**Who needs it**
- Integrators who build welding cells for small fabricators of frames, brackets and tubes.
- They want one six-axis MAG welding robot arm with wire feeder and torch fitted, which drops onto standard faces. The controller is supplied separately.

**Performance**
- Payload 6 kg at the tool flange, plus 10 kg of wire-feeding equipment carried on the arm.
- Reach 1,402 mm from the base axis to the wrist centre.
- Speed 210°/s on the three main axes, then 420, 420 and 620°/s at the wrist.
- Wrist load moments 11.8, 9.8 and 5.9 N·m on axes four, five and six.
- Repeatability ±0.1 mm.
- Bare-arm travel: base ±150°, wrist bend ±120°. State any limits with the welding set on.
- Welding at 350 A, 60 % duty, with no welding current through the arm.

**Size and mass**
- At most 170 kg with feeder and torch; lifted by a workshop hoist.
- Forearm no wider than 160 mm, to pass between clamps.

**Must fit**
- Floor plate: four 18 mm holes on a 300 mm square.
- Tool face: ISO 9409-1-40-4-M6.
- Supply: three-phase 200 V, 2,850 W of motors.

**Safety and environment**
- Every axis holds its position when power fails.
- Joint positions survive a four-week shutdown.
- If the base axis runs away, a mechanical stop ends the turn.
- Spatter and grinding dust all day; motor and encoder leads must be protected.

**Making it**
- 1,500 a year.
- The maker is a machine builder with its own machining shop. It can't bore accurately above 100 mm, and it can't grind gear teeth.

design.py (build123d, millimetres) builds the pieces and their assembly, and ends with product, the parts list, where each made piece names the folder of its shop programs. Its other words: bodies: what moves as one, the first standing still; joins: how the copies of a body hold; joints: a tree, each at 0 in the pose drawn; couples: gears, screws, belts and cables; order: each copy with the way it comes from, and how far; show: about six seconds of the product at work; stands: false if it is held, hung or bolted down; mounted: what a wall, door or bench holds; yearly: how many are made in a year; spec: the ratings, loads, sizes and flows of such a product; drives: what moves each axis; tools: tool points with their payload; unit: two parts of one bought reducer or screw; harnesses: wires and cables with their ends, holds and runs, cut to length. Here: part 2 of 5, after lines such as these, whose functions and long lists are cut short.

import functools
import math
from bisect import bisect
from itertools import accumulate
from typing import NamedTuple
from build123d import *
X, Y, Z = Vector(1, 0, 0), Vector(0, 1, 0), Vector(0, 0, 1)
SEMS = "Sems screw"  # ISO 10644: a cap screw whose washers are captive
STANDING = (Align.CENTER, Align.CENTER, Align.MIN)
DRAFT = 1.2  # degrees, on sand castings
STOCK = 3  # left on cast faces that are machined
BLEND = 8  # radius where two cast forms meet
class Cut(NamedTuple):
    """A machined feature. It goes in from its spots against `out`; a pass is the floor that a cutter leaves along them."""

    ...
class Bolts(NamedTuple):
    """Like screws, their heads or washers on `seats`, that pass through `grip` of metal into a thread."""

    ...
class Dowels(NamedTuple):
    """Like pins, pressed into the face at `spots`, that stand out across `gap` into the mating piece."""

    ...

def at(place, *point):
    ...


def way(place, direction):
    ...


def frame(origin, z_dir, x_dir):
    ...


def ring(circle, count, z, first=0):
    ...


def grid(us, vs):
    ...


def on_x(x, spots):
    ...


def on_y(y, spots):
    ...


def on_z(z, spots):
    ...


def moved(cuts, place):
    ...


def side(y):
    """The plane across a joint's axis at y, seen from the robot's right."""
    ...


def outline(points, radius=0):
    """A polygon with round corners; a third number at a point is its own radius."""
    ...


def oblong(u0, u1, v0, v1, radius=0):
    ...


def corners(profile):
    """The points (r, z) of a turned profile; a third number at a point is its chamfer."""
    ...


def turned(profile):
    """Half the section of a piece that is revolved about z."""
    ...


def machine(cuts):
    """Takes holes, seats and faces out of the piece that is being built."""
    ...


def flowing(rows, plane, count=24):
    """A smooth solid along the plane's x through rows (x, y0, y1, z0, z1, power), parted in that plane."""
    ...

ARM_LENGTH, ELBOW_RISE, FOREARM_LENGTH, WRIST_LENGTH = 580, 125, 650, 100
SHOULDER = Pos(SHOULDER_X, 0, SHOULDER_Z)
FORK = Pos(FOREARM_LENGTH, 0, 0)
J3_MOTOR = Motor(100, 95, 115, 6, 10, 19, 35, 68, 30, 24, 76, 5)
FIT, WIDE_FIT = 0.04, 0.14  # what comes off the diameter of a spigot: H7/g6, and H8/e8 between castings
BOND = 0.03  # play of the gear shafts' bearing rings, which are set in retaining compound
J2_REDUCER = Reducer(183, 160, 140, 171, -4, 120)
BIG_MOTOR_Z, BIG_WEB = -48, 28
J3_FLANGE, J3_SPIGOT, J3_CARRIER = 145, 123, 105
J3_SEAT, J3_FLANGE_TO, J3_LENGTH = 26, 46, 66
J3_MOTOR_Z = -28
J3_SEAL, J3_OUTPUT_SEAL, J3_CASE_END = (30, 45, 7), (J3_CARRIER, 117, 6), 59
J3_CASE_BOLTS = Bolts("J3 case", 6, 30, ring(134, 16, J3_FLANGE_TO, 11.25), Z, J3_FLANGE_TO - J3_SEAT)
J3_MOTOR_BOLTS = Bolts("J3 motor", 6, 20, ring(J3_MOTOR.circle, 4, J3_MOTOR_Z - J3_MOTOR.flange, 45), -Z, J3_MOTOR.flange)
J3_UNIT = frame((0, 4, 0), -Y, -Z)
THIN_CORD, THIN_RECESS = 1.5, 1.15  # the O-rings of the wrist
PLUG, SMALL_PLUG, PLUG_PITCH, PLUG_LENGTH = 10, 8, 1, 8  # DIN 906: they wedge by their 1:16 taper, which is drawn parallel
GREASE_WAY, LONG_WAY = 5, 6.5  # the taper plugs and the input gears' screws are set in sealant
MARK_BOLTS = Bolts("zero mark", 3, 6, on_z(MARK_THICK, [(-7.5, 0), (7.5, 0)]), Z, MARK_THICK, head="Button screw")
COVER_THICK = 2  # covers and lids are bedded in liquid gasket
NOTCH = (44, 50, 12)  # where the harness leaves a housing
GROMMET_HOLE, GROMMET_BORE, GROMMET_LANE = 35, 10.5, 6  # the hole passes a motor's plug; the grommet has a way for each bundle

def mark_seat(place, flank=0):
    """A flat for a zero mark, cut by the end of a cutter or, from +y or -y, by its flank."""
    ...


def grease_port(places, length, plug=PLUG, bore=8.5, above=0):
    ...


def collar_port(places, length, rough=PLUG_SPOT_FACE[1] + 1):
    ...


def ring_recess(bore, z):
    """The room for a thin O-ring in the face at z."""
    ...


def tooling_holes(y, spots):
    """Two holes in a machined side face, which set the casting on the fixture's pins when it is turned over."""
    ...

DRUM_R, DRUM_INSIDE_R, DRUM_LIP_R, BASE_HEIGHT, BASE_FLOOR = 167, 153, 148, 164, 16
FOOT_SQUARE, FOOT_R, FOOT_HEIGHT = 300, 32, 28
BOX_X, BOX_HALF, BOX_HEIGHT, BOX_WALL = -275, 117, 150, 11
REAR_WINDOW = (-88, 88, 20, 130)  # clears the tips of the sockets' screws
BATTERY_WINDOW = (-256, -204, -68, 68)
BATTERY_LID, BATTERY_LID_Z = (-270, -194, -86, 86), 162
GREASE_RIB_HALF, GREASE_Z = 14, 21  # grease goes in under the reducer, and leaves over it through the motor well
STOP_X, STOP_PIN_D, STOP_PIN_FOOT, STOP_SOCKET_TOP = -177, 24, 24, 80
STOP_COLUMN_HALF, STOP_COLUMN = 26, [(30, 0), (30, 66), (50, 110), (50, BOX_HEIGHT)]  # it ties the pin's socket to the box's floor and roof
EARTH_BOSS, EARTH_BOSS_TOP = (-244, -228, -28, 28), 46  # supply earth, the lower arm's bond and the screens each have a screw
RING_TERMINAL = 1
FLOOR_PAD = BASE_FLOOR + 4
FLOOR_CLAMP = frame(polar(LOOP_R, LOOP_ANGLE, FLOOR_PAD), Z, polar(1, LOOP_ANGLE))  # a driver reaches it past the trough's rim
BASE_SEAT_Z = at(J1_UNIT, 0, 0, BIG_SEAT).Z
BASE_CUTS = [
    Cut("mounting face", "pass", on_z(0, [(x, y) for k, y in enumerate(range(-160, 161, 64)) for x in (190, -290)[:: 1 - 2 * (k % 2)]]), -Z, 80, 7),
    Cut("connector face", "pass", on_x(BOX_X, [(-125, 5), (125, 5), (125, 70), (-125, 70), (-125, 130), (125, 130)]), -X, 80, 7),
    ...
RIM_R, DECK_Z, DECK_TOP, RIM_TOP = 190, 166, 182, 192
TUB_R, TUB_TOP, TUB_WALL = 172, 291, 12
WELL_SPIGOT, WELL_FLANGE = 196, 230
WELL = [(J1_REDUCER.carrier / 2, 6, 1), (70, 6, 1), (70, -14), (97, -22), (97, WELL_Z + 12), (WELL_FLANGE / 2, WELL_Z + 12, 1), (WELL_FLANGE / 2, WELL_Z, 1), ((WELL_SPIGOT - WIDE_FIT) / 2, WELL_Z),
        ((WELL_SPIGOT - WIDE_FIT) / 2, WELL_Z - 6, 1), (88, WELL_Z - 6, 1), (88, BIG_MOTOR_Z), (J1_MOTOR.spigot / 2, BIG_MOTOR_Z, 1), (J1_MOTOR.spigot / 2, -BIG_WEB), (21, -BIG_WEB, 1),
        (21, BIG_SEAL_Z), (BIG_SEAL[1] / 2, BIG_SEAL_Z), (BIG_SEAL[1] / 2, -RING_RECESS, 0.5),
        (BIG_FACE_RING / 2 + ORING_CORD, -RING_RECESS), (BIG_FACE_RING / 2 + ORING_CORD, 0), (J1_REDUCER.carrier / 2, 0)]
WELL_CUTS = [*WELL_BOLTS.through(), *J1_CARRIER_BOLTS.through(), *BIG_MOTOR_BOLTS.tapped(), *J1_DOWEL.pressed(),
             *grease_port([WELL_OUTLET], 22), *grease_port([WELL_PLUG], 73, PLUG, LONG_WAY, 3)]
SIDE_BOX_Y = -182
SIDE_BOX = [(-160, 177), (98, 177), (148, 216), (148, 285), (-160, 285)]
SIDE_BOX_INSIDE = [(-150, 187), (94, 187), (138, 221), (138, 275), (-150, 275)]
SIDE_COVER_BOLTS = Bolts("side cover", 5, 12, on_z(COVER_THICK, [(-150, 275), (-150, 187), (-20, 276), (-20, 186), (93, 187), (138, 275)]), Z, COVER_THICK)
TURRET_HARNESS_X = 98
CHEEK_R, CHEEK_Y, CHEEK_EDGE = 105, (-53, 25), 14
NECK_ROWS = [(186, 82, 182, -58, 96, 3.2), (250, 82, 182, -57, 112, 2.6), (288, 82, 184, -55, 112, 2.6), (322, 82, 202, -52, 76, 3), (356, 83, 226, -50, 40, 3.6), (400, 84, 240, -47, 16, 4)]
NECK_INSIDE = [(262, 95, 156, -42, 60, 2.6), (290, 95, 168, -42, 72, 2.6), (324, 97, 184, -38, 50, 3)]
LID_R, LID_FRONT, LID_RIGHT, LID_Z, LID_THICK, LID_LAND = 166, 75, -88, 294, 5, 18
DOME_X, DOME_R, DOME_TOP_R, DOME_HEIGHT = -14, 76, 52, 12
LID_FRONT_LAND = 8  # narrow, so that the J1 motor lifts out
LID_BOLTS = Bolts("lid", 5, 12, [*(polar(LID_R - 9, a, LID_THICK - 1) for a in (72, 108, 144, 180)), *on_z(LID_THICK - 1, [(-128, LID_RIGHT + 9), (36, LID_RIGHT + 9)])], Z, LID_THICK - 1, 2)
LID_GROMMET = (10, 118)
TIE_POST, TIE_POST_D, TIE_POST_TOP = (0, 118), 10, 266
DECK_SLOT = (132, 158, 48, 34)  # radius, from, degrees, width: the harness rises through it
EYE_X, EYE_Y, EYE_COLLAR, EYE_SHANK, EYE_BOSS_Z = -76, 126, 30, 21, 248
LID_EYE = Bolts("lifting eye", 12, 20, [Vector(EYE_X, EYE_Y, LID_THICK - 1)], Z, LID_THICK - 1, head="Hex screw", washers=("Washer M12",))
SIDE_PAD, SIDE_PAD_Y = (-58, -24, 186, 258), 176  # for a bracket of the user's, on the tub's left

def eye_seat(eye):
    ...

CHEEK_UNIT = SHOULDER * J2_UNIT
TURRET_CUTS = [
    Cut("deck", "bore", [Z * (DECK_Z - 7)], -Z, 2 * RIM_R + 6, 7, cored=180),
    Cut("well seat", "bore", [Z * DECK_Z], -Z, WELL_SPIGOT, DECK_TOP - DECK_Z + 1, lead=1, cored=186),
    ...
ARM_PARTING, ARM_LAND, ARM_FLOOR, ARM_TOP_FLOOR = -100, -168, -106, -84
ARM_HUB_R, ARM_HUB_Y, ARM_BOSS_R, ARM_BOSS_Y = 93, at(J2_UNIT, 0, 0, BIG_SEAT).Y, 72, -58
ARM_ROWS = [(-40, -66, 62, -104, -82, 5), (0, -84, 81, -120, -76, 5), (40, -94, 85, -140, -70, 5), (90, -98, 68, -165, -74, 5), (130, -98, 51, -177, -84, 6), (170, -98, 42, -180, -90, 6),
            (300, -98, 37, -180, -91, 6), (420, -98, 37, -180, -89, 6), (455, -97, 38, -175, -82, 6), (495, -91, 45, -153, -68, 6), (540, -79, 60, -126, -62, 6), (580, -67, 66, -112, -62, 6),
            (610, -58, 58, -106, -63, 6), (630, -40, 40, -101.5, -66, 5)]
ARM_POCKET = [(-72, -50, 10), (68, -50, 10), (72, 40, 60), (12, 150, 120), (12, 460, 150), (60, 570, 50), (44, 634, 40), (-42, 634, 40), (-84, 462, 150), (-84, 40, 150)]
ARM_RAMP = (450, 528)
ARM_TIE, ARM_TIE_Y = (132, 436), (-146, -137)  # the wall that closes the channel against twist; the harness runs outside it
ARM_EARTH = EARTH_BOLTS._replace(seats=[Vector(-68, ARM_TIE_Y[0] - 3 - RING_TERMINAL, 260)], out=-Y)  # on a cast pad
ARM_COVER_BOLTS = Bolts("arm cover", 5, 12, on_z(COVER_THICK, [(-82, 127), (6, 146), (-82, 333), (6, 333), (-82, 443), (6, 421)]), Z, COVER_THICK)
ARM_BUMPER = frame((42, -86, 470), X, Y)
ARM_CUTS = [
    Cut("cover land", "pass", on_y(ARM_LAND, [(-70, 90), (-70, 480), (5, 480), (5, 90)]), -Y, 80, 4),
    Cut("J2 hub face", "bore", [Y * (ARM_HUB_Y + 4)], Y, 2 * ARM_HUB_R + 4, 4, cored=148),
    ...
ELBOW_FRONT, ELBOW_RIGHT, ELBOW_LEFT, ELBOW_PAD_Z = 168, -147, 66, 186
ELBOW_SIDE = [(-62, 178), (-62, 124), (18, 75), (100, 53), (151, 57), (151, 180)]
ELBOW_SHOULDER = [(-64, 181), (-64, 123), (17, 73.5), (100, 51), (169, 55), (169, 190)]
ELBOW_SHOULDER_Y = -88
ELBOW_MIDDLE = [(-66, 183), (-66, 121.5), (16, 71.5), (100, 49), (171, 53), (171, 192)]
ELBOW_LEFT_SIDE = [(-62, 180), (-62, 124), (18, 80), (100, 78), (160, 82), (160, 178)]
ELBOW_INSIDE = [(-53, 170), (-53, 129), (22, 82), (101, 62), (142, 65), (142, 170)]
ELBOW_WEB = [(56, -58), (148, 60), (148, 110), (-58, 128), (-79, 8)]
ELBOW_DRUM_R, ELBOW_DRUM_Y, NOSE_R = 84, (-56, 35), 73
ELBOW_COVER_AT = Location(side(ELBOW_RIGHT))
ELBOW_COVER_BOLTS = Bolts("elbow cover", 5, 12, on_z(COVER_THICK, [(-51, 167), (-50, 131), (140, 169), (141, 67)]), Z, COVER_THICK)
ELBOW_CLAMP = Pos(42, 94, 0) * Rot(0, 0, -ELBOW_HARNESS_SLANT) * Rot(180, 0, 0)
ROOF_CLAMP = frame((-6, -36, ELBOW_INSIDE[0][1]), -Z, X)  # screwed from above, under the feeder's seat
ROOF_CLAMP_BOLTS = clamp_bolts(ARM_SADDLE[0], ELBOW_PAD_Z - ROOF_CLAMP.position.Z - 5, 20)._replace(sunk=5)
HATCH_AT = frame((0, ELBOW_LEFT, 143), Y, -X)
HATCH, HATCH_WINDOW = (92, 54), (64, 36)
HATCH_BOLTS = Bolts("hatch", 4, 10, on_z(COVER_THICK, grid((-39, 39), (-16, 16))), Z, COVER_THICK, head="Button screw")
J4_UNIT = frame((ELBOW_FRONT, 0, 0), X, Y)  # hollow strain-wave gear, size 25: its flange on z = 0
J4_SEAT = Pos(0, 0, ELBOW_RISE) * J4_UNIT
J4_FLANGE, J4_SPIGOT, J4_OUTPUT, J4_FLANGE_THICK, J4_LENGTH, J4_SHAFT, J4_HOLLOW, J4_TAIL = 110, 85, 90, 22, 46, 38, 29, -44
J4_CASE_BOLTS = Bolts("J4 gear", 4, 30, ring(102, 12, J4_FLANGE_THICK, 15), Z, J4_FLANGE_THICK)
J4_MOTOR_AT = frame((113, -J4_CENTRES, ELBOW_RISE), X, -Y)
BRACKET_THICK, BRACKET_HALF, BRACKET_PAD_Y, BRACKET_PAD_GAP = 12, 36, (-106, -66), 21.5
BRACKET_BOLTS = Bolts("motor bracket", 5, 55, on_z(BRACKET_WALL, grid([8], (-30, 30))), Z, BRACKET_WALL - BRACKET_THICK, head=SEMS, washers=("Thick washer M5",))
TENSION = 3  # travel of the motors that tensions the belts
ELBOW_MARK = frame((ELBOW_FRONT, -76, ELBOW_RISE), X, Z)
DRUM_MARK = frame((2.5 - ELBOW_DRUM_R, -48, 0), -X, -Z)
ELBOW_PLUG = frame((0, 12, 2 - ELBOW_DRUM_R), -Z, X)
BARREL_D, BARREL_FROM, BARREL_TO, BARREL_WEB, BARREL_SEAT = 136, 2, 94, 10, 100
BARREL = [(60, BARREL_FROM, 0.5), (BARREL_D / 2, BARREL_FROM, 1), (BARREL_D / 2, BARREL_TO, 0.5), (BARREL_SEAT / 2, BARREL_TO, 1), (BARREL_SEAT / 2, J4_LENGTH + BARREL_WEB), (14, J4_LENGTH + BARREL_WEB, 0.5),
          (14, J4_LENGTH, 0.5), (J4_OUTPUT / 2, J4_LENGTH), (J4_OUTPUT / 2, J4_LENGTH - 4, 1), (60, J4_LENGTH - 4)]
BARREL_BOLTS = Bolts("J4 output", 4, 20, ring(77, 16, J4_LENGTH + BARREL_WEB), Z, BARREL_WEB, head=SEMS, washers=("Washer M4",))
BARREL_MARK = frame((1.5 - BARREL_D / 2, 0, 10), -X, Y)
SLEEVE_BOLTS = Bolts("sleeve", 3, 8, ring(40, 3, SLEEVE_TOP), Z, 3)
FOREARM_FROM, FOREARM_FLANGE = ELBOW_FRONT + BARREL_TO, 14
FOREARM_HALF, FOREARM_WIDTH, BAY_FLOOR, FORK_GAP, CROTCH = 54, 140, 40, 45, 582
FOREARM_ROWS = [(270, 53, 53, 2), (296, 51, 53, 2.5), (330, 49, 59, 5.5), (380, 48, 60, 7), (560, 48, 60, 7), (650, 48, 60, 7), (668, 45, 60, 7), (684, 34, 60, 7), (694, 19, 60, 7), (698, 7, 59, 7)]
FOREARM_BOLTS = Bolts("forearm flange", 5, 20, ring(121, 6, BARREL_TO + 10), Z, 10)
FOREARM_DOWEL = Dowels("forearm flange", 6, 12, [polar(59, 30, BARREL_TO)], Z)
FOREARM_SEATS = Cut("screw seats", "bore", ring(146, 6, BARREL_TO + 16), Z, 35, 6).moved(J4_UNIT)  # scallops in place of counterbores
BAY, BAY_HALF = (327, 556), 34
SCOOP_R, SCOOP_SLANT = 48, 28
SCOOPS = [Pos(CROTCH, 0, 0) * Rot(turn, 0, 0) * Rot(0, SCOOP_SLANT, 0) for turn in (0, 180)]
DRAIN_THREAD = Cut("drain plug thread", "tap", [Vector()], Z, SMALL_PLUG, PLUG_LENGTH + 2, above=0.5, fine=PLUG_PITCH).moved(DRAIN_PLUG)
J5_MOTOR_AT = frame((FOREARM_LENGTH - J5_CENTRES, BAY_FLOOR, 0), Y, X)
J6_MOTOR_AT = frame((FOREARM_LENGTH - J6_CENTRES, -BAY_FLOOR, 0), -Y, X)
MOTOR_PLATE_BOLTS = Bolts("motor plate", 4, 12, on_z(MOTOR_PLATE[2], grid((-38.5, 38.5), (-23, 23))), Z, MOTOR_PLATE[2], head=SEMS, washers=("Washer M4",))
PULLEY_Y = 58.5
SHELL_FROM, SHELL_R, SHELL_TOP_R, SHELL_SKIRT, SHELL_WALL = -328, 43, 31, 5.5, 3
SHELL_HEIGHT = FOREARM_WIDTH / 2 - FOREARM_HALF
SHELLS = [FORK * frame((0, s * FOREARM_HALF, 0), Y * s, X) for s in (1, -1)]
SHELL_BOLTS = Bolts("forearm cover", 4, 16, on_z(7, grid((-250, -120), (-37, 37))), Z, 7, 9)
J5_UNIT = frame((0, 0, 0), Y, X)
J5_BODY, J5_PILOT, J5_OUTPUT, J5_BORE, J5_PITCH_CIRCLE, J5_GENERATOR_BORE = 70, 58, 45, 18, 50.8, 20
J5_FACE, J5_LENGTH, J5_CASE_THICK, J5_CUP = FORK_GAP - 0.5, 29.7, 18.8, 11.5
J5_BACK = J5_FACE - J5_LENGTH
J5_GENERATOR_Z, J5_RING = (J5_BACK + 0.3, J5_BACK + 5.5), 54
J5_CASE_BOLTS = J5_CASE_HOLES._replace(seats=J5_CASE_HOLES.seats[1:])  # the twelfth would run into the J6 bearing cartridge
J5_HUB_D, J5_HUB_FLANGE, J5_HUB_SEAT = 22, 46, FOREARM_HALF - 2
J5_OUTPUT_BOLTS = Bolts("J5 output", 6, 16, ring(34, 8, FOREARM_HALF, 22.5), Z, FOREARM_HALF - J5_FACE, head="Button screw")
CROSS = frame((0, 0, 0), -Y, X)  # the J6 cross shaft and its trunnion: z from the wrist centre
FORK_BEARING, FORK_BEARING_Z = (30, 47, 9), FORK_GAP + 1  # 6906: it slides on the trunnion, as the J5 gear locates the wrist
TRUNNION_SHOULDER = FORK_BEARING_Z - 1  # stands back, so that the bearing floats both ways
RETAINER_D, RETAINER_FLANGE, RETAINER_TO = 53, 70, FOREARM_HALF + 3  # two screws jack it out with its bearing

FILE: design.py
RETAINER_BOLTS = Bolts("retainer", 3, 10, ring(62, 4, RETAINER_TO, 45), Z, RETAINER_TO - FOREARM_HALF)
RETAINER_CUTS = [*RETAINER_BOLTS.through(), Cut("jacking threads", "tap", ring(62, 2, RETAINER_TO, 90), Z, 3, RETAINER_BOLTS.grip + 1.5)]
J5_ZERO = Cut("mastering hole", "ream", [Vector(38, 0, FOREARM_HALF)], Z, 4, 10)  # at J5's zero a 4 mm gauge pin passes the prong into the wrist
FOREARM_CUTS = [
    *(Cut("cover land", "pass", on_y(s * FOREARM_HALF, [(710, -22), (318, -22), (318, 22), (710, 22)]), Y * s, 63, 7) for s in (1, -1)),
    *(Cut("motor pad", "pass", [at(place, u, v, 0) for u, v in ((-41, -25), (41, -25), (41, 25), (-41, 25), (-41, -25), (-33, -25), (-33, 25), (33, 25), (33, -25))], way(place, Z), 12, 15) for place in (J5_MOTOR_AT, J6_MOTOR_AT)),
    *moved([Cut("retainer seat", "bore", [Z * FOREARM_HALF], Z, RETAINER_D, 10, lead=0.5), *RETAINER_BOLTS.tapped(FOREARM_HALF - FORK_GAP), J5_ZERO], FORK * CROSS),
    *moved([Cut("J5 hub recess", "bore", [Z * FOREARM_HALF], Z, J5_HUB_FLANGE + 1, FOREARM_HALF - J5_HUB_SEAT), Cut("J5 hub seat", "bore", [Z * J5_HUB_SEAT], Z, J5_HUB_D, 10, lead=0.5),
            Cut("J5 face", "bore", [Z * (J5_FACE - 2)], -Z, J5_OUTPUT + 5, 2, cored=J5_HUB_D), *J5_OUTPUT_BOLTS.through()], FORK * J5_UNIT),
    tooling_holes(FOREARM_HALF, [(365, 37), (570, -25)]),
    *(cut for place in (J5_MOTOR_AT, J6_MOTOR_AT) for cut in MOTOR_PLATE_BOLTS.moved(place).tapped(9)),
    *(cut for place in SHELLS for cut in SHELL_BOLTS.moved(place).tapped()),
    *FOREARM_DOWEL.moved(J4_UNIT).slipped(),
]
BARREL_CUTS = [*BARREL_BOLTS.through(), *SLEEVE_BOLTS.tapped(), *FOREARM_BOLTS.tapped(), *FOREARM_DOWEL.pressed(), *mark_seat(BARREL_MARK),
               Cut("cable support threads", "tap", on_y(-BARREL_D / 2, [(0, 20), (0, 50)]), -Y, 6, 10)]

# ---------------------------------------------------------------- wrist and J6
WRIST_R, WRIST_HALF, WRIST_NOSE_R, WRIST_NOSE = 44, 43, 41, 64
SMALL_BEARING = (8, 16, 5)  # 688
BEARING_AT = (24, 50)  # along each gear shaft from the wrist centre
CARTRIDGE_D, TRUNNION_D, TRUNNION_FLANGE, TRUNNION_SEAT = 24, 30, 46, 36
SHAFT_SEAL, CROSS_SEAL_Z = (8, 14, 4), 44  # a lip seal on each shaft that leaves the wrist keeps its grease from the belts
MITRE_MODULE, MITRE_TEETH, MITRE_FACE, MITRE_BACKLASH, MITRE_HUB, MITRE_SCREW_Z = 1.5, 16, 5, 0.1, 18, 20
SHIM = (8.1, 10.4, 0.2)  # behind each mitre gear: 0.1 to 0.3, picked to set the backlash
JOURNAL_R, BEARINGS_END, SHAFT_ENDS = (SMALL_BEARING[0] - BOND) / 2, BEARING_AT[1] + SMALL_BEARING[2], (10, 66)
GEAR_SHAFT = [(0, SHAFT_ENDS[0]), (JOURNAL_R, SHAFT_ENDS[0], 0.4), (JOURNAL_R, BEARINGS_END), (5.2, BEARINGS_END), (5.2, PULLEY_Y), (JOURNAL_R, PULLEY_Y), (JOURNAL_R, SHAFT_ENDS[1], 0.4), (0, SHAFT_ENDS[1])]
SHAFT_FLATS = [(17, 23), (59.5, 67.5)]
SHAFT_KEYS, SHAFT_KEY_LENGTH = (17, 62.5), 6
GENERATOR_TO = 68
GENERATOR_BOLT = Bolts("shaft end", 3, 10, [Z * GENERATOR_TO], Z, GENERATOR_TO - SHAFT_ENDS[1], head=SEMS, washers=("Wide washer M3",))  # draws the J6 wave generator onto the shaft's collar
SEAT_R = (SMALL_BEARING[1] + BOND) / 2
BEARING_BORE = [(SEAT_R, BEARINGS_END, 0.4), (SEAT_R, BEARING_AT[1]), (SHAFT_SEAL[1] / 2, BEARING_AT[1], 0.3), (SHAFT_SEAL[1] / 2, CROSS_SEAL_Z), (6, CROSS_SEAL_Z),
                (6, BEARING_AT[0] + 5), (SEAT_R, BEARING_AT[0] + 5), (SEAT_R, BEARING_AT[0], 0.4)]
TRUNNION = [((TRUNNION_D - FIT) / 2, BEARING_AT[0], 0.5), ((TRUNNION_D - FIT) / 2, TRUNNION_SEAT), (TRUNNION_FLANGE / 2, TRUNNION_SEAT, 0.3), (TRUNNION_FLANGE / 2, 40, 0.3), (16.2, 40),
            (16.2, TRUNNION_SHOULDER), (FORK_BEARING[0] / 2 - 0.005, TRUNNION_SHOULDER), (FORK_BEARING[0] / 2 - 0.005, BEARINGS_END, 0.5), *BEARING_BORE]
TRUNNION_BOLTS = Bolts("trunnion", 3, 10, ring(39, 6, 40, 30), Z, 4)
# The J5 input shaft runs in one bearing in the gear's own bore and one in a hub, which also centres the gear in the fork
J5_BEARING_AT, J5_SEAL_Z, SPACER = (26.5, 52.5), 33, 1
J5_HUB_ENDS = [z + SMALL_BEARING[2] for z in J5_BEARING_AT]
J5_HUB = [((J5_BORE - FIT / 2) / 2, J5_HUB_ENDS[0], 0.5), ((J5_BORE - FIT / 2) / 2, J5_FACE + THIN_RECESS), ((J5_HUB_D - FIT / 2) / 2, J5_FACE + THIN_RECESS, 0.3), ((J5_HUB_D - FIT / 2) / 2, J5_HUB_SEAT),
          (J5_HUB_FLANGE / 2, J5_HUB_SEAT, 0.3), (J5_HUB_FLANGE / 2, FOREARM_HALF, 0.3), (J5_HUB_D / 2, FOREARM_HALF), (J5_HUB_D / 2, J5_HUB_ENDS[1], 0.3), (SEAT_R, J5_HUB_ENDS[1], 0.4), (SEAT_R, J5_BEARING_AT[1]),
          (6, J5_BEARING_AT[1]), (6, J5_SEAL_Z + SHAFT_SEAL[2]), (SHAFT_SEAL[1] / 2, J5_SEAL_Z + SHAFT_SEAL[2]), (SHAFT_SEAL[1] / 2, J5_HUB_ENDS[0], 0.3)]
# It is pushed home from the trunnion's side, on a threaded rod, and its key drives the wave generator through a flange
GENERATOR_FLANGE_FROM, GENERATOR_FLANGE_RIM, J5_SHAFT_HEAD, J5_KEY_Z = 16, (16, J5_GENERATOR_Z[1] + 3), (5.5, 10), 21
GENERATOR_FLANGE = [(SMALL_BEARING[0] / 2, GENERATOR_FLANGE_FROM, 0.4), ((J5_GENERATOR_BORE - FIT / 2) / 2, GENERATOR_FLANGE_FROM, 0.4), ((J5_GENERATOR_BORE - FIT / 2) / 2, J5_GENERATOR_Z[1]),
                    (GENERATOR_FLANGE_RIM[0], J5_GENERATOR_Z[1], 0.3), (*GENERATOR_FLANGE_RIM, 0.3), (7, GENERATOR_FLANGE_RIM[1]), (7, J5_BEARING_AT[0] - 1), (4.9, J5_BEARING_AT[0] - 1),
                    (4.9, J5_BEARING_AT[0]), (SMALL_BEARING[0] / 2, J5_BEARING_AT[0], 0.2)]
J5_SHAFT = [(0, J5_SHAFT_HEAD[1]), (*J5_SHAFT_HEAD, 0.4), (J5_SHAFT_HEAD[0], GENERATOR_FLANGE_FROM), (JOURNAL_R, GENERATOR_FLANGE_FROM), *GEAR_SHAFT[-2:]]
J5_GENERATOR_BOLTS = Bolts("J5 generator", 3, 6, ring(26, 4, GENERATOR_FLANGE_RIM[1], 45), Z, GENERATOR_FLANGE_RIM[1] - J5_GENERATOR_Z[1], head="Button screw")
J6_UNIT = frame((0, 0, 0), X, -Y)  # strain-wave gear, size 17: z from the wrist centre
J6_SPIGOT, J6_FLANGE, J6_BODY, J6_OUTPUT = 48, 79, 60, 50
J6_BACK, J6_FLANGE_TO, J6_BODY_TO, J6_FACE, CARTRIDGE_SEAT = 55.5, 70, 84, 88, 50
CARTRIDGE = [((CARTRIDGE_D - FIT) / 2, BEARING_AT[0], 0.5), ((CARTRIDGE_D - FIT) / 2, CARTRIDGE_SEAT), (J6_SPIGOT / 2 - 0.5, CARTRIDGE_SEAT, 0.5), (J6_SPIGOT / 2 - 0.5, BEARINGS_END, 0.5), *BEARING_BORE]
CARTRIDGE_BOLTS = Bolts("cartridge", 3, 8, ring(37.5, 3, CARTRIDGE_SEAT + 2, 30), Z, 2, BEARINGS_END - CARTRIDGE_SEAT - 2)
RING_D, RING_TO = 84, 78  # it swings into the forearm's cast scoops at both ends of J5
WRIST_RING = [(J6_FLANGE / 2 + 0.2, WRIST_NOSE + 0.5, 0.3), (RING_D / 2, WRIST_NOSE + 0.5, 0.5), (RING_D / 2, RING_TO, 1.5), (J6_BODY / 2 + 0.2, RING_TO, 0.5), (J6_BODY / 2 + 0.2, J6_FLANGE_TO, 0.5), (J6_FLANGE / 2 + 0.2, J6_FLANGE_TO)]
J6_CASE_BOLTS = Bolts("J6 gear", 4, 20, ring(71, 6, RING_TO - 4.5, 30), Z, RING_TO - 4.5 - WRIST_NOSE, 4.5)
# Mitre gears and both strain-wave gears share a metered 30 cm3 of grease. The 50 cm3 of air over it keep the warm wrist under 0.2 bar.
# It goes in under the nose, through the cartridge's flange into the J6 gear, and back by a second way to the mitre gears and the J5 gear
WRIST_INLET, J6_WAY_D, J6_WAYS = 35, 6, ring(35, 3, CARTRIDGE_SEAT, 90)  # the flange has all three holes, so it fits any way round
WRIST_PLUGS = [frame((0, 0, WRIST_R - 0.5), Z, X), frame((WRIST_INLET, 0, 1.5 - WRIST_NOSE_R), -Z, X)]  # outlet and inlet
CARTRIDGE_CUTS = [*CARTRIDGE_BOLTS.through(), Cut("grease holes", "drill", on_z(BEARINGS_END, [(p.X, p.Y) for p in J6_WAYS]), Z, J6_WAY_D, BEARINGS_END - CARTRIDGE_SEAT + 0.5)]
WRIST_CUTS = [
    *moved([Cut("J5 seat", "bore", [Z * WRIST_HALF], Z, J5_BODY, WRIST_HALF - J5_BACK, lead=0.5, above=1), ring_recess(J5_RING, J5_BACK), *J5_CASE_BOLTS.tapped()], J5_UNIT),
    *moved([Cut("trunnion recess", "bore", [Z * WRIST_HALF], Z, TRUNNION_FLANGE + 1, WRIST_HALF - TRUNNION_SEAT, cored=22, above=1), ring_recess(TRUNNION_D, TRUNNION_SEAT),
            Cut("trunnion seat", "bore", [Z * (TRUNNION_SEAT - THIN_RECESS)], Z, TRUNNION_D, 14, lead=0.5, cored=22), *TRUNNION_BOLTS.tapped(), J5_ZERO.moved(Pos(0, 0, WRIST_HALF - FOREARM_HALF))], CROSS),
    *moved([Cut("nose face", "pass", on_z(WRIST_NOSE, [(-50, -20), (50, -20), (50, 20), (-50, 20)]), Z, 63, 7),
            ring_recess(J6_SPIGOT, WRIST_NOSE), Cut("J6 seat", "bore", [Z * (WRIST_NOSE - THIN_RECESS)], Z, J6_SPIGOT, WRIST_NOSE - THIN_RECESS - CARTRIDGE_SEAT, lead=0.5, cored=17),
            Cut("cartridge seat", "bore", [Z * CARTRIDGE_SEAT], Z, CARTRIDGE_D, 30, lead=0.5, cored=17), *CARTRIDGE_BOLTS.tapped(), *J6_CASE_BOLTS.tapped(),
            Cut("grease feed", "drill", J6_WAYS[:1], Z, J6_WAY_D, CARTRIDGE_SEAT - WRIST_INLET + 3), Cut("grease return", "drill", J6_WAYS[2:], Z, J6_WAY_D, 30)], J6_UNIT),
    *(cut for place in WRIST_PLUGS for cut in grease_port([place], 22, SMALL_PLUG, GREASE_WAY, 2)),
]
# ISO 9409-1-40-4-M6: 50 h8, 25 H7, four M6 and a 6 H7 dowel hole on a 40 circle. z from the flange face.
TOOL = frame((0, 0, 0), X, Z)
TOOL_BACK, TOOL_COLLAR = J6_FACE - WRIST_LENGTH, (29, -6.5)
TOOL_FLANGE = [(0, TOOL_BACK), (J6_OUTPUT / 2, TOOL_BACK), (J6_OUTPUT / 2, TOOL_BACK - 3, 0.5), (TOOL_COLLAR[0], TOOL_BACK - 3, 0.5), (*TOOL_COLLAR, 0.5), (24.99, TOOL_COLLAR[1]), (24.99, 0, 0.5), (12.5, 0, 0.5), (12.5, -8), (0, -8)]
TOOL_FLANGE_BOLTS = Bolts("J6 output", 4, 10, ring(17, 6, -8), Z, 4)
TORCH_PLATE = 14
TOOL_BOLTS = Bolts("tool", 6, 16, ring(40, 4, 8, 45), Z, 8, TORCH_PLATE - 8)
TOOL_DOWEL = Dowels("tool", 6, 12, [X * 20], Z)
J6_DOWELS = Dowels("J6 output", 4, 10, ring(38, 2, TOOL_BACK, 90), -Z).diamond()
ZERO_LINE = (1, 0.3)  # width and depth of the lines on ring and flange that meet at J6's zero

# ---------------------------------------------------------------- torch: z from the flange face, x toward the torch
TORCH_OFFSET, TORCH_HUB_R, POST_HALF, POST_X, POST_TO, PAD_THICK = 140, 29, 15, (84, 104), 85, 3
TORCH_WAIST, TORCH_SPIGOT = 66, (25 - FIT, 3)
POST_BOLTS = Bolts("post", 5, 20, on_z(6, [(sum(POST_X) / 2, v) for v in (-7.5, 7.5)]), -Z, TORCH_PLATE - 6, 6)
POST_DOWELS = Dowels("post", 4, 10, on_z(TORCH_PLATE, [(sum(POST_X) / 2 + u, 0) for u in (-5.5, 5.5)]), Z)
# The sensor's screws are live: each lies in a capped cup of laminate that runs on into the pad, and the dowels are ceramic
CUP_D, CUP_BORE, CUP_DEPTH, CUP_FLOOR, CUP_STEM, CUP_X, CAP_THICK, PAD_RIM = 18, 13, 12, 3, 9, 92, 3, 3
SENSOR_BOLTS = Bolts("shock sensor", 6, 30, on_x(CUP_X, [(0, 48), (0, 72)]), -X, POST_X[1] + PAD_THICK - CUP_X, head=SEMS, washers=("Washer M6",))
SENSOR_DOWELS = Dowels("shock sensor", 5, 16, on_x(POST_X[1], [(-9, 41), (9, 79)]), X, PAD_THICK, "Ceramic dowel")
TORCH_BUSH = [(3.25, 0, 0.3), (CUP_BORE / 2, 0), (CUP_BORE / 2, -CUP_DEPTH, 0.3), (CUP_D / 2 - 0.1, -CUP_DEPTH, 0.3), (CUP_D / 2 - 0.1, CUP_FLOOR, 0.3), (CUP_STEM / 2 - 0.1, CUP_FLOOR),
              (CUP_STEM / 2 - 0.1, SENSOR_BOLTS.grip - 0.3, 0.3), (3.25, SENSOR_BOLTS.grip - 0.3)]
SENSOR_PAD = (36, 84)
SENSOR_AT = Pos(TORCH_OFFSET, 0, 0)
SENSOR_BACK, GAS_R = 32, 3  # gas and wire pass down the axis
SENSOR_BODY = [(GAS_R, 10), (13, 10, 1), (13, SENSOR_BACK), (28, SENSOR_BACK, 3), (28, 41), (27, 42), (28, 43), (28, 88), (GAS_R, 88)]
SENSOR_HOOD = [(GAS_R, 88), (34, 88, 2), (34, 106, 1), (30, 108), (30, 113), (33, 115), (33, 133), (26, 144), (GAS_R, 144)]
NECK_D, NECK_FROM, NECK_BEND_Z, NECK_BEND_R, NECK_ANGLE, NECK_END = 18, 160, 205, 80, 45, 56
HOLDER_R, HOLDER_FROM, HOLDER_SLIT, HOLDER_TO, HOLDER_LUG = 21, 144, 168, 186, 9
SENSOR_HOLDER = [(GAS_R, HOLDER_FROM), (HOLDER_R, HOLDER_FROM), (HOLDER_R, HOLDER_TO, 2), (NECK_D / 2, HOLDER_TO), (NECK_D / 2, NECK_FROM), (GAS_R, NECK_FROM)]
NOZZLE_AT = SENSOR_AT * Pos(-NECK_BEND_R, 0, NECK_BEND_Z) * Rot(0, -NECK_ANGLE, 0) * Pos(NECK_BEND_R, 0, NECK_END)
NOZZLE_LENGTH = 94  # with 15 of stick-out the wire's end lies on the J6 axis

# ---------------------------------------------------------------- wire feeder: z = 0 is the top of its plate
FEEDER_TILT, FEEDER_PLATE_THICK = 15, 6
FEEDER_AT = Pos(0, 0, 212) * Rot(0, -FEEDER_TILT, 0)
FEEDER_PLATE, FEEDER_LIP = (-215, 112, -42, 80), 28
TIE_SPOT, TIE_HOLE = (-200, 62), 6  # two holes take the tie of the feeder's control cable
TIE_HOLES = [(TIE_SPOT[0], TIE_SPOT[1] + v) for v in (-7, 7)]
SEAT_X, SEAT_HALF = (-28, 60), 42
SEAT_BOLTS = Bolts("feeder pad", 8, 20, on_z(ELBOW_PAD_Z + 7, grid((-8, 46), (-28, 28))), Z, 7, 30)
FEEDER_PLATE_BOLTS = Bolts("feeder plate", 6, 16, on_z(0, [(18, -30), (18, 30), (48, 0)]), Z, FEEDER_PLATE_THICK)
BUSH_HEIGHT, FEEDER_FOOT = 10, 6
BUSH = [(3.3, 0), (10, 0, 0.5), (10, BUSH_HEIGHT, 0.5), (4.9, BUSH_HEIGHT), (4.9, BUSH_HEIGHT + FEEDER_FOOT - 0.2, 0.4), (3.3, BUSH_HEIGHT + FEEDER_FOOT - 0.2)]
FEEDER_FEET = grid((-120, 75), (-31, 62))
FEEDER_BOLTS = Bolts("feeder", 6, 30, on_z(BUSH_HEIGHT + FEEDER_FOOT, FEEDER_FEET), Z, BUSH_HEIGHT + FEEDER_FOOT, washers=("Insulating washer", "Wide washer M6"))
FEEDER_CASE, FEEDER_CASE_Y, WIRE_Z, OUTLET_X, BOOT_END = (-150, 22, 38, 140), (-18, 42), 106, 118, 236
GUIDE_FROM, GUIDE_TO, GUIDE_Y, GUIDE_THICK, GUIDE_R, GUIDE_RETURN = -170, -260, (-42, 14), 4, 32, 18  # rolled to eight times its thickness
GUIDE_MIDDLE = sum(GUIDE_Y) / 2
GUIDE_BOLTS = Bolts("cable guide", 5, 10, on_z(GUIDE_THICK, [(-195, GUIDE_MIDDLE + v) for v in (-18, 18)]), Z, GUIDE_THICK)
GUIDE_CLAMP = frame((-236, GUIDE_MIDDLE, GUIDE_THICK), Z, Y)
ELBOW_CUTS = [
    Cut("side cover face", "pass", on_y(ELBOW_RIGHT, [(-75, 150), (165, 150), (165, 82), (-75, 82)]), -Y, 80, 5),
    Cut("hatch face", "pass", on_y(ELBOW_LEFT, [(-70, 143), (48, 143)]), Y, 63, 4),
    Cut("J4 face", "pass", on_x(ELBOW_FRONT, [(-110, 86), (80, 86), (80, 162), (-110, 162)]), X, 80, 7),
    Cut("feeder pad", "pass", on_z(ELBOW_PAD_Z, [(-10, -60), (-10, 60), (38, 60), (38, -60)]), Z, 63, 6),
    *moved([
        Cut("J3 case room", "bore", [Z * 61], Z, J3_FLANGE + 2, 61 - J3_SEAT, cored=112),
        Cut("J3 seat", "bore", [Z * J3_SEAT], Z, J3_SPIGOT, J3_SEAT + 2, lead=1, cored=26),
        Cut("datum bore", "bore", [Z * -2], Z, 36, 24, cored=26),
        Cut("seal seat", "bore", [Z * -2], Z, J3_SEAL[1], J3_SEAL[2], lead=1, cored=36),
        Cut("motor face", "bore", [Z * (J3_MOTOR_Z - 4)], -Z, 142, 4, cored=26),
        Cut("motor seat", "bore", [Z * J3_MOTOR_Z], -Z, J3_MOTOR.spigot, 5, lead=1, cored=26),
        Cut("grease link", "drill", [Vector(56, 0, -2)], Z, 8.5, 8),
        *J3_CASE_BOLTS.tapped(), *J3_MOTOR_BOLTS.tapped()], J3_UNIT),
    *moved([Cut("J4 seat", "bore", [Vector()], Z, J4_SPIGOT, 27, lead=1, cored=74), *J4_CASE_BOLTS.tapped()], J4_SEAT),
    Cut("bracket pads", "pass", [Vector(J4_MOTOR_AT.position.X + BRACKET_THICK - 8, BRACKET_PAD_Y[1] + 1, ELBOW_RISE + s * BRACKET_HALF) for s in (-1, 1)], -Y, 16, BRACKET_PAD_Y[1] - BRACKET_PAD_Y[0] + 2),
    *(cut._replace(d=cut.d + TENSION) for cut in BRACKET_BOLTS.moved(J4_MOTOR_AT).through()),
    *ELBOW_COVER_BOLTS.moved(ELBOW_COVER_AT).tapped(),
    *HATCH_BOLTS.moved(HATCH_AT).tapped(9),
    *SEAT_BOLTS.tapped(16),
    *ROOF_CLAMP_BOLTS.moved(ROOF_CLAMP).through(),
    *collar_port([ELBOW_PLUG], 26, 4),
    tooling_holes(ELBOW_RIGHT, [(-57.5, 149), (146.5, 149)]),
    *MARK_BOLTS.moved(ELBOW_MARK).tapped(), *mark_seat(DRUM_MARK, 1),
]


# ================================================================ castings: skin, cored room, machining
def creases(casting, among=Select.NEW):
    """The inside edges where the last feature meets the rest of a casting."""
    def hollow(edge):
        normals = [face.normal_at(edge @ 0.5) for face in casting.faces() if edge in face.edges()]
        across = normals[0] - normals[-1]
        return across.length > 0.25 and all(casting.part.is_inside(edge @ 0.5 + across.normalized() * step) for step in (-0.3, 0.3))

    fresh = [edge @ 0.5 for edge in casting.edges(among)]
    return casting.edges().filter_by(lambda edge: any((edge @ 0.5 - p).length < 0.01 for p in fresh) and hollow(edge))


@functools.cache
def base_skin():
    bottom = Plane.XY.offset(-STOCK)
    reach = FOOT_SQUARE / math.sqrt(2)
    with BuildPart() as feet:
        for angle in (45, 135, 225, 315):
            extrude(bottom * Rot(0, 0, angle) * outline([(130, -62, 0), (reach + FOOT_R, -26, 26), (reach + FOOT_R, 26, 26), (130, 62, 0)]), FOOT_HEIGHT + 2 + STOCK, taper=3)
        fillet(feet.edges().group_by(Axis.Z)[-1], 4)
    with BuildPart() as box:
        extrude(bottom * oblong(BOX_X - 5.5, -80, -BOX_HALF, BOX_HALF), BOX_HEIGHT + STOCK, taper=DRAFT)
        fillet(box.edges().group_by(Axis.Z)[-1].filter_by(Axis.X), 10)
        extrude(Plane.XY.offset(BOX_HEIGHT) * oblong(BATTERY_LID[0] - 2, BATTERY_LID[1] + 2, BATTERY_LID[2] - 2, BATTERY_LID[3] + 2, 9), BATTERY_LID_Z + STOCK - BOX_HEIGHT, taper=5)
        fillet(creases(box, Select.LAST), 4)
    with BuildPart() as skin:
        with BuildSketch(bottom):
            Circle(DRUM_R)
        extrude(amount=BASE_HEIGHT + STOCK, taper=DRAFT)
        add([box.part, feet.part])
        fillet(creases(skin), BLEND)
    return skin.part


@functools.cache
def base_room():
    seat = BASE_SEAT_Z + STOCK
    with BuildPart() as column:
        loft([Pos(STOP_X, 0, z) * oblong(-STOP_COLUMN_HALF, STOP_COLUMN_HALF, -half, half, 16) for half, z in STOP_COLUMN], ruled=True)
    with BuildPart() as room:
        revolve(Plane.XZ * outline([(0, BASE_FLOOR + STOCK), (64, BASE_FLOOR + STOCK, 3), (64, seat), (85, seat), (86, BASE_FLOOR, 6), (DRUM_INSIDE_R, BASE_FLOOR, 12), (DRUM_INSIDE_R - 1, 108, 5),
                                    (DRUM_LIP_R, 118, 5), (DRUM_LIP_R, BASE_HEIGHT), (0, BASE_HEIGHT)]), Axis.Z)
        extrude(side(-80) * oblong(-GREASE_RIB_HALF, GREASE_RIB_HALF, 0, GREASE_Z + 11, 6), 80, mode=Mode.SUBTRACT)
        extrude(Plane.YZ.offset(BOX_X + 19) * oblong(BOX_WALL + 3 - BOX_HALF, BOX_HALF - BOX_WALL - 3, BASE_FLOOR + 1, BOX_HEIGHT - BOX_WALL, 8), 156)
        extrude(Plane.YZ.offset(BOX_X - 6) * oblong(*REAR_WINDOW, 10), 30)
        extrude(Plane.XY.offset(BOX_HEIGHT - 20) * oblong(*BATTERY_WINDOW, 6), BATTERY_LID_Z + STOCK + 20 - BOX_HEIGHT)
        extrude(oblong(*EARTH_BOSS, 3), EARTH_BOSS_TOP, mode=Mode.SUBTRACT)
        extrude(FLOOR_CLAMP * oblong(-36, 32, -9, 9, 3), -FLOOR_PAD, mode=Mode.SUBTRACT)
        add(column.part, mode=Mode.SUBTRACT)
    return room.part


def make_base():
    with BuildPart() as base:
        add(base_skin())
        add(base_room(), mode=Mode.SUBTRACT)
        machine(BASE_CUTS)
    return base.part


UPRIGHT = Plane((0, 0, 0), x_dir=Z, z_dir=Y)  # rows that rise along z, parted at y = 0


def lid_outline(inset=0):
    with BuildSketch() as sketch:
        Circle(LID_R - inset)
        add(oblong(-RIM_R, LID_FRONT - min(inset, LID_FRONT_LAND), LID_RIGHT + inset, RIM_R), mode=Mode.INTERSECT)
        fillet(sketch.vertices(), 10)
    return sketch.sketch


@functools.cache
def turret_skin():
    lean = math.tan(math.radians(DRAFT))
    with BuildPart() as cheek:
        revolve(Plane.XY * outline([(0, CHEEK_Y[0]), (CHEEK_R - 1.2, CHEEK_Y[0], 3), (CHEEK_R, 0), (CHEEK_R - 0.6, CHEEK_Y[1], CHEEK_EDGE), (0, CHEEK_Y[1])]), Axis.Y)
    with BuildPart() as skin:
        revolve(Plane.XZ * outline([(0, DECK_Z - 8), (RIM_R, DECK_Z - 8), (RIM_R, RIM_TOP, 5), (TUB_R, RIM_TOP + 4, 5), (TUB_R - 2, TUB_TOP + 2), (0, TUB_TOP + 2)]), Axis.Z)
        fall = 200 * lean
        extrude(Plane.YZ * outline([(0, DECK_Z - 6), (200, DECK_Z - 6 + fall), (200, TUB_TOP - fall), (0, TUB_TOP), (-200, TUB_TOP - fall), (-200, DECK_Z - 6 + fall)]), 200, both=True, mode=Mode.INTERSECT)
        with BuildSketch(side(0)):
            add(outline(SIDE_BOX, 10))
            offset(amount=-SIDE_BOX_Y * lean)
        extrude(amount=STOCK - SIDE_BOX_Y, taper=DRAFT)
        extrude(side(0) * oblong(130, 158, 232, 280, 12), 142, taper=DRAFT)  # rib behind the front bumper
        extrude(Plane.XY.offset(LID_Z - 10) * lid_outline(), 10)
        add(flowing(NECK_ROWS, UPRIGHT, 14))
        fillet(creases(skin), 5)
        add(SHOULDER * cheek.part)
        fillet(creases(skin), BLEND)
        extrude(side(140) * oblong(*SIDE_PAD, 5), 140 - SIDE_PAD_Y - 2, taper=2)
    return skin.part

@functools.cache
def turret_room():
    inside = TUB_R - TUB_WALL
    with BuildPart() as room:
        extrude(side(-40) * outline(SIDE_BOX_INSIDE, 6), STOCK - SIDE_BOX_Y - 40)
        with BuildSketch(side(SIDE_BOX_Y + 22)):
            with Locations([(p.X, p.Y) for p in SIDE_COVER_BOLTS.seats]):
                Circle(9)
        extrude(amount=30, mode=Mode.SUBTRACT)
        revolve(Plane.XZ * outline([(0, DECK_Z - 6), (WELL_SPIGOT / 2 - STOCK, DECK_Z - 6), (WELL_SPIGOT / 2 - STOCK, DECK_TOP), (inside, DECK_TOP, 4), (inside - 2, 258, 6), (146, 270, 3), (146, 278), (0, 278)]), Axis.Z)
        add(flowing(NECK_INSIDE, UPRIGHT, 6))
        extrude(Plane.XY.offset(LID_Z - 24) * lid_outline(LID_LAND), 24)
        with BuildSketch(Plane.XY.offset(DECK_Z - 6)):
            SlotArc(Edge.make_circle(DECK_SLOT[0], start_angle=DECK_SLOT[1], end_angle=sum(DECK_SLOT[1:3])), DECK_SLOT[3])
        extrude(amount=30)
        with BuildSketch(Plane.XY.offset(270)):  # notch for the harness
            with Locations((TURRET_HARNESS_X, SIDE_BOX_Y)):
                RectangleRounded(*NOTCH)
        extrude(amount=20)
        with Locations((*TIE_POST, DECK_Z)):
            Cone(TIE_POST_D, TIE_POST_D / 2, TIE_POST_TOP - DECK_Z, align=STANDING, mode=Mode.SUBTRACT)
        with Locations([(EYE_X, s * EYE_Y, EYE_BOSS_Z) for s in (-1, 1)]):
            Cylinder(EYE_COLLAR / 2, LID_Z - EYE_BOSS_Z, align=STANDING, mode=Mode.SUBTRACT)
    return room.part


@functools.cache
def cheek_room():
    with BuildPart() as room:
        revolve(Plane.XZ * outline([(0, 27), (90, 27), (90, 20), (93.5, 20, 2), (93.5, -22, 6), (78, -22, 6), (77, J2_REDUCER.face + 9), (17, J2_REDUCER.face + 9), (17, -BIG_WEB - STOCK), (51, -BIG_WEB - STOCK, 3),
                                    (52, BIG_MOTOR_Z - STOCK), (0, BIG_MOTOR_Z - STOCK)]), Axis.Z)
    return CHEEK_UNIT * room.part


def make_turret():
    with BuildPart() as turret:
        add(turret_skin())
        add([turret_room(), cheek_room()], mode=Mode.SUBTRACT)
        machine(TURRET_CUTS)
    return turret.part


@functools.cache
def lid_skin():
    with BuildPart() as lid:
        extrude(Plane.XY.offset(-2) * lid_outline(), LID_THICK + 2, taper=5)
        with Locations((DOME_X, 0, LID_THICK)):
            Cone(DOME_R, DOME_TOP_R, DOME_HEIGHT, align=STANDING)
        fillet([*creases(lid, Select.LAST), *lid.edges().group_by(Axis.Z)[-1]], 20)
    return lid.part


@functools.cache
def lid_room():
    with BuildPart() as room:
        with Locations((DOME_X, 0, -2)):
            Cone(DOME_R + 2, DOME_TOP_R - 2, DOME_HEIGHT + 2, align=STANDING)
    return room.part


LID_CUTS = [
    Cut("joint face", "pass", on_z(0, [(x, y) for k, y in enumerate(range(-60, 151, 70)) for x in (-175, 80)[:: 1 - 2 * (k % 2)]]), -Z, 80, 3),
    Cut("grommet recess", "bore", on_z(0, [LID_GROMMET]), -Z, GROMMET_HOLE + 10, LID_THICK - COVER_THICK),
    Cut("grommet hole", "bore", on_z(LID_THICK - COVER_THICK, [LID_GROMMET]), -Z, GROMMET_HOLE, COVER_THICK + 0.5),
    *LID_BOLTS.through(), eye_seat(LID_EYE), *LID_EYE.through(),
]


def make_turret_lid():
    with BuildPart() as lid:
        add(lid_skin())
        add(lid_room(), mode=Mode.SUBTRACT)
        machine(LID_CUTS)
    return lid.part


@functools.cache
def arm_skin():
    rows = [(z, x0, x1, y0 - ARM_PARTING, y1 - ARM_PARTING, power) for z, x0, x1, y0, y1, power in ARM_ROWS]
    seat, cored = ARM_HUB_Y + STOCK, J2_REDUCER.spigot / 2 - STOCK
    with BuildPart() as skin:
        add(flowing(rows, UPRIGHT.offset(ARM_PARTING), 40))
        revolve(Plane.XY * outline([(0, ARM_FLOOR), (ARM_HUB_R - 0.3, ARM_FLOOR, 4), (ARM_HUB_R, ARM_PARTING), (ARM_HUB_R - 1, ARM_HUB_Y + STOCK), (0, ARM_HUB_Y + STOCK)]).rotate(Axis.Y, 90), Axis.Y)
        fillet(creases(skin), BLEND)
        top = outline([(0, ARM_PARTING - 5), (ARM_BOSS_R - 0.2, ARM_PARTING - 5, 4), (ARM_BOSS_R, ARM_PARTING), (ARM_BOSS_R - 1, ARM_BOSS_Y + STOCK), (0, ARM_BOSS_Y + STOCK)])
        revolve(Pos(0, 0, ARM_LENGTH) * Rot(0, -90, 0) * top, Axis((0, 0, ARM_LENGTH), Y))
        fillet(creases(skin), BLEND)
        boss = ARM_BUMPER.position
        extrude(side(ARM_PARTING) * oblong(10, boss.X + STOCK, boss.Z - 19, boss.Z + 19, 5), 8, taper=15)
        extrude(side(ARM_PARTING) * oblong(10, boss.X + STOCK, boss.Z - 19, boss.Z + 19, 5), -32, taper=2)
        revolve(Plane.XY * outline([(0, seat - 23), (cored - 1, seat - 23, 3), (cored, seat + 1), (0, seat + 1)]), Axis.Y, mode=Mode.SUBTRACT)
        split(bisect_by=side(ARM_LAND - STOCK), keep=Keep.BOTTOM)
    return skin.part


@functools.cache
def arm_pocket():
    with BuildPart() as pocket:
        extrude(side(ARM_TOP_FLOOR) * outline(ARM_POCKET), 115, taper=DRAFT)
        extrude(Plane.YZ * outline([(-70, -60), (ARM_FLOOR, -60), (ARM_FLOOR, ARM_RAMP[0], 60), (ARM_TOP_FLOOR + 1, ARM_RAMP[1]), (-70, ARM_RAMP[1])]), 100, both=True, mode=Mode.SUBTRACT)
    return pocket.part


@functools.cache
def arm_room():
    with BuildPart() as room:
        add(arm_pocket())
        with BuildSketch(side(ARM_PARTING)):
            with Locations([(p.X, p.Y) for p in ARM_COVER_BOLTS.seats]):
                Circle(8)
        extrude(amount=ARM_PARTING - ARM_LAND + STOCK, mode=Mode.SUBTRACT)
        extrude(Plane.YZ * oblong(*ARM_TIE_Y, *ARM_TIE, 4), 100, both=True, mode=Mode.SUBTRACT)
        with Locations(frame(ARM_EARTH.seats[0] + Y * (RING_TERMINAL - STOCK), Y, X)):
            Cylinder(8, 8, align=STANDING, mode=Mode.SUBTRACT)
    return room.part


def make_lower_arm():
    with BuildPart() as arm:
        add(arm_skin())
        add(arm_room(), mode=Mode.SUBTRACT)
        machine(ARM_CUTS)
    return arm.part


@functools.cache
def elbow_skin():
    stations = [(ELBOW_RIGHT - STOCK, ELBOW_SIDE, 11), (ELBOW_SHOULDER_Y, ELBOW_SHOULDER, 12), (0, ELBOW_MIDDLE, 13), (ELBOW_LEFT + STOCK, ELBOW_LEFT_SIDE, 16)]
    with BuildPart() as skin:
        loft([side(y) * outline(points, radius) for y, points, radius in stations], ruled=True)
        revolve(Plane.XY * outline([(0, ELBOW_DRUM_Y[0]), (ELBOW_DRUM_R - 1.2, ELBOW_DRUM_Y[0], 2), (ELBOW_DRUM_R, 0), (ELBOW_DRUM_R - 0.8, ELBOW_DRUM_Y[1], 10), (0, ELBOW_DRUM_Y[1])]).rotate(Axis.Y, -90), Axis.Y)
        for reach in (-ELBOW_DRUM_Y[0] - 3, 6 - ELBOW_DRUM_Y[1]):
            web = extrude(side(0) * outline(ELBOW_WEB, 10), reach, taper=2, mode=Mode.PRIVATE)
            add(web.fillet(6, web.faces().sort_by(Axis.Y)[0 if reach > 0 else -1].edges()))
        nose = Plane.XZ * outline([(0, -76), (NOSE_R - 12, -76), (NOSE_R, -50, 30), (NOSE_R, 2), (38, 5.5), (0, 5.5)])
        revolve(J4_SEAT * Rot(0, 0, 180) * nose, Axis(J4_SEAT.position, X))
        extrude(side(0) * oblong(SEAT_X[0] - 4, SEAT_X[1] + 4, 174, ELBOW_PAD_Z + 4, 3), SEAT_HALF + 3, both=True, taper=DRAFT)
    return skin.part


@functools.cache
def elbow_room():
    pad = J4_MOTOR_AT.position.X + BRACKET_THICK - STOCK
    with BuildPart() as room:
        extrude(side(20) * outline(ELBOW_INSIDE, 6), 20 + STOCK - ELBOW_RIGHT)
        extrude(side(20) * outline([ELBOW_INSIDE[0], ELBOW_INSIDE[1], (22, 88), (142, 88), ELBOW_INSIDE[-1]], 6), 29 - ELBOW_LEFT)
        with Locations(frame((0, -64, 0), Y, X)):
            Cylinder(ELBOW_DRUM_R, 100, align=STANDING, mode=Mode.SUBTRACT)
        with BuildSketch(side(ELBOW_RIGHT + 20)):
            with Locations([(p.X, p.Y) for p in ELBOW_COVER_BOLTS.seats]):
                Circle(8)
        extrude(amount=30, mode=Mode.SUBTRACT)
        for z0, z1 in ((ELBOW_RISE - BRACKET_HALF - 2, ELBOW_RISE - BRACKET_PAD_GAP), (ELBOW_RISE + BRACKET_PAD_GAP, ELBOW_PAD_Z)):
            extrude(side(BRACKET_PAD_Y[1]) * oblong(pad, 150, z0, z1, 2), BRACKET_PAD_Y[1] - BRACKET_PAD_Y[0], mode=Mode.SUBTRACT)
        with BuildSketch(Plane(HATCH_AT).offset(STOCK)):
            RectangleRounded(*HATCH_WINDOW, 8)
        extrude(amount=-16)
        with Locations(J4_SEAT * Pos(0, 0, -28)):
            Cylinder(38, 33.5, align=STANDING)
        with BuildSketch(Plane(ELBOW_COVER_AT * ELBOW_CLAMP * Rot(-90, 0, 0))):  # notch for the harness
            RectangleRounded(*NOTCH)
        extrude(amount=36)
    return room.part


@functools.cache
def drum_room():
    with BuildPart() as room:
        revolve(Plane.XZ * outline([(0, 60), (70, 60), (70, J3_SEAT + STOCK), (58, J3_SEAT + STOCK), (58, 1, 3), (14, 1), (14, J3_MOTOR_Z - STOCK), (0, J3_MOTOR_Z - STOCK)]), Axis.Z)
    return J3_UNIT * room.part


def make_elbow_housing():
    with BuildPart() as housing:
        add(elbow_skin())
        add([elbow_room(), drum_room()], mode=Mode.SUBTRACT)
        machine(ELBOW_CUTS)
    return housing.part


LEVEL = Plane((0, 0, 0), x_dir=X, z_dir=Y)  # rows that run along x, parted at y = 0
SPIGOT_LENGTH = 4


@functools.cache
def forearm_skin():
    with BuildPart() as skin:
        add(flowing([(x, -high, high, -wide, wide, power) for x, high, wide, power in FOREARM_ROWS], LEVEL, 44))
        back, front = FOREARM_FROM - SPIGOT_LENGTH, FOREARM_FROM + FOREARM_FLANGE
        revolve(Plane.XZ * outline([(back - 5, 0), (back - 5, 36), (back - 1, BARREL_D / 2), (front, BARREL_D / 2, 5), (front + 3, 48), (front + 3, 0)]), Axis.X)
        fillet(creases(skin).sort_by(Axis.Y), 3)
    return skin.part


def scoops(grow=0):
    """Where the wrist's nose lies at each end of its swing."""
    return [place * frame((20, 0, SCOOP_R), -X, Z) * Solid.make_cylinder(SCOOP_R + grow, 140) for place in SCOOPS]


@functools.cache
def fork_room():
    with BuildPart() as room:
        add(scoops())
        extrude(oblong(440, 720, -FORK_GAP + 1, FORK_GAP - 1), 60, both=True, mode=Mode.INTERSECT)
        extrude(oblong(CROTCH, 730, -FORK_GAP, FORK_GAP, 14), 60, both=True)
        with Locations(FORK * J5_UNIT * Pos(0, 0, J5_FACE - 2)):  # pad for the J5 gear's flange
            Cylinder(J5_OUTPUT / 2 + 1, 5, align=STANDING, mode=Mode.SUBTRACT)
    return room.part


@functools.cache
def forearm_room():
    with BuildPart() as room:
        extrude(Plane.YZ.offset(310) * oblong(-31, 31, -39, 39, 10), CROTCH - 330)
        add(scoops(7), mode=Mode.SUBTRACT)
        with Locations(frame((FOREARM_FROM - SPIGOT_LENGTH - 5, 0, 0), X, Z)):
            Cylinder(36, 68, align=STANDING)
        for sign in (1, -1):
            extrude(side(sign * (BAY_FLOOR + 2)) * oblong(*BAY, -BAY_HALF + 2, BAY_HALF - 2, 8), -sign * 20)
        for place in (J5_MOTOR_AT, J6_MOTOR_AT):  # each motor goes in through a window; its plugs are reached through the other
            x = place.position.X
            extrude(side(0) * oblong(x - 33, x + 33, -31.5, 31.5, 4), BAY_FLOOR + 4, both=True)
            extrude(side(0) * oblong(x - 57, x, -16, 16, 4), BAY_FLOOR + 4, both=True)
    return room.part


def make_forearm():
    back = FOREARM_FROM - SPIGOT_LENGTH
    with BuildPart() as forearm:
        add(forearm_skin())
        add([forearm_room(), fork_room()], mode=Mode.SUBTRACT)
        spigot = corners([(back - 8, 0), (back, 0), (back, (BARREL_SEAT - WIDE_FIT) / 2, 0.5), (FOREARM_FROM, (BARREL_SEAT - WIDE_FIT) / 2), (FOREARM_FROM, 75), (back - 8, 75)])
        revolve(Plane.XZ * outline(spigot), Axis.X, mode=Mode.SUBTRACT)
        machine([*FOREARM_CUTS, FOREARM_SEATS, DRAIN_THREAD, *FOREARM_BOLTS.moved(J4_UNIT).through()])
    return forearm.part


def shell_outline(radius, z):
    with BuildSketch() as sketch:
        with BuildLine():
            start = SHELL_FROM + SHELL_R - radius
            FilletPolyline((0, radius), (start, radius), (start, -radius), (0, -radius), radius=radius - 24)
            ThreePointArc((0, -radius), (radius, 0), (0, radius))
        make_face()
    return Pos(0, 0, z) * sketch.sketch


@functools.cache
def shell_skin():
    with BuildPart() as skin:
        loft([shell_outline(SHELL_R, 0), shell_outline(SHELL_R - 0.3, SHELL_SKIRT), shell_outline(SHELL_TOP_R, SHELL_HEIGHT)], ruled=True)
        fillet(skin.edges().group_by(Axis.Z)[-1], 6)
    return skin.part


@functools.cache
def shell_room():
    with BuildPart() as room:
        loft([shell_outline(SHELL_R - SHELL_WALL, 0), shell_outline(SHELL_R - SHELL_WALL - 0.3, SHELL_SKIRT - 1.3), shell_outline(SHELL_TOP_R - 1.3, SHELL_HEIGHT - SHELL_WALL)], ruled=True)
        with Locations([(p.X, p.Y) for p in SHELL_BOLTS.seats]):
            Cone(6.5, 7.2, SHELL_HEIGHT, align=STANDING, mode=Mode.SUBTRACT)
    return room.part


def make_forearm_cover():
    with BuildPart() as cover:
        add(shell_skin())
        add(shell_room(), mode=Mode.SUBTRACT)
        machine(SHELL_BOLTS.through())
    return cover.part


@functools.cache
def wrist_skin():
    with BuildPart() as skin:
        revolve(Plane.XY * outline([(0, -WRIST_HALF), (1 - WRIST_R, -WRIST_HALF, 1.5), (-WRIST_R, 0), (1 - WRIST_R, WRIST_HALF, 1.5), (0, WRIST_HALF)]), Axis.Y)
        revolve(Plane.XZ * outline([(0, 0), (0, WRIST_NOSE_R - 3), (50, WRIST_NOSE_R), (WRIST_NOSE + 2, WRIST_NOSE_R), (WRIST_NOSE + 5, 12), (WRIST_NOSE + 5, 0)]), Axis.X)
        fillet(creases(skin), 5)
    return skin.part


@functools.cache
def wrist_room():
    with BuildPart() as room:
        revolve(Plane.XY * outline([(0, -23), (-25, -23, 6), (-25, 22, 6), (0, 22)]), Axis.Y)
        with Locations(CROSS):
            Cylinder(12, WRIST_HALF, align=STANDING)
        with Locations(J6_UNIT * Pos(0, 0, 20)):
            Cylinder(9.5, WRIST_NOSE - 15, align=STANDING)
    return room.part


def make_wrist_body():
    with BuildPart() as wrist:
        add(wrist_skin())
        add(wrist_room(), mode=Mode.SUBTRACT)
        machine(WRIST_CUTS)
    return wrist.part


# ================================================================ turned pieces
def turned_piece(profile, cuts=()):
    with BuildPart() as piece:
        revolve(turned(profile), Axis.Z)
        if cuts:
            machine(cuts)
    return piece.part


def make_motor_well():
    return turned_piece(WELL, WELL_CUTS)


def make_barrel():
    return turned_piece(BARREL, BARREL_CUTS)
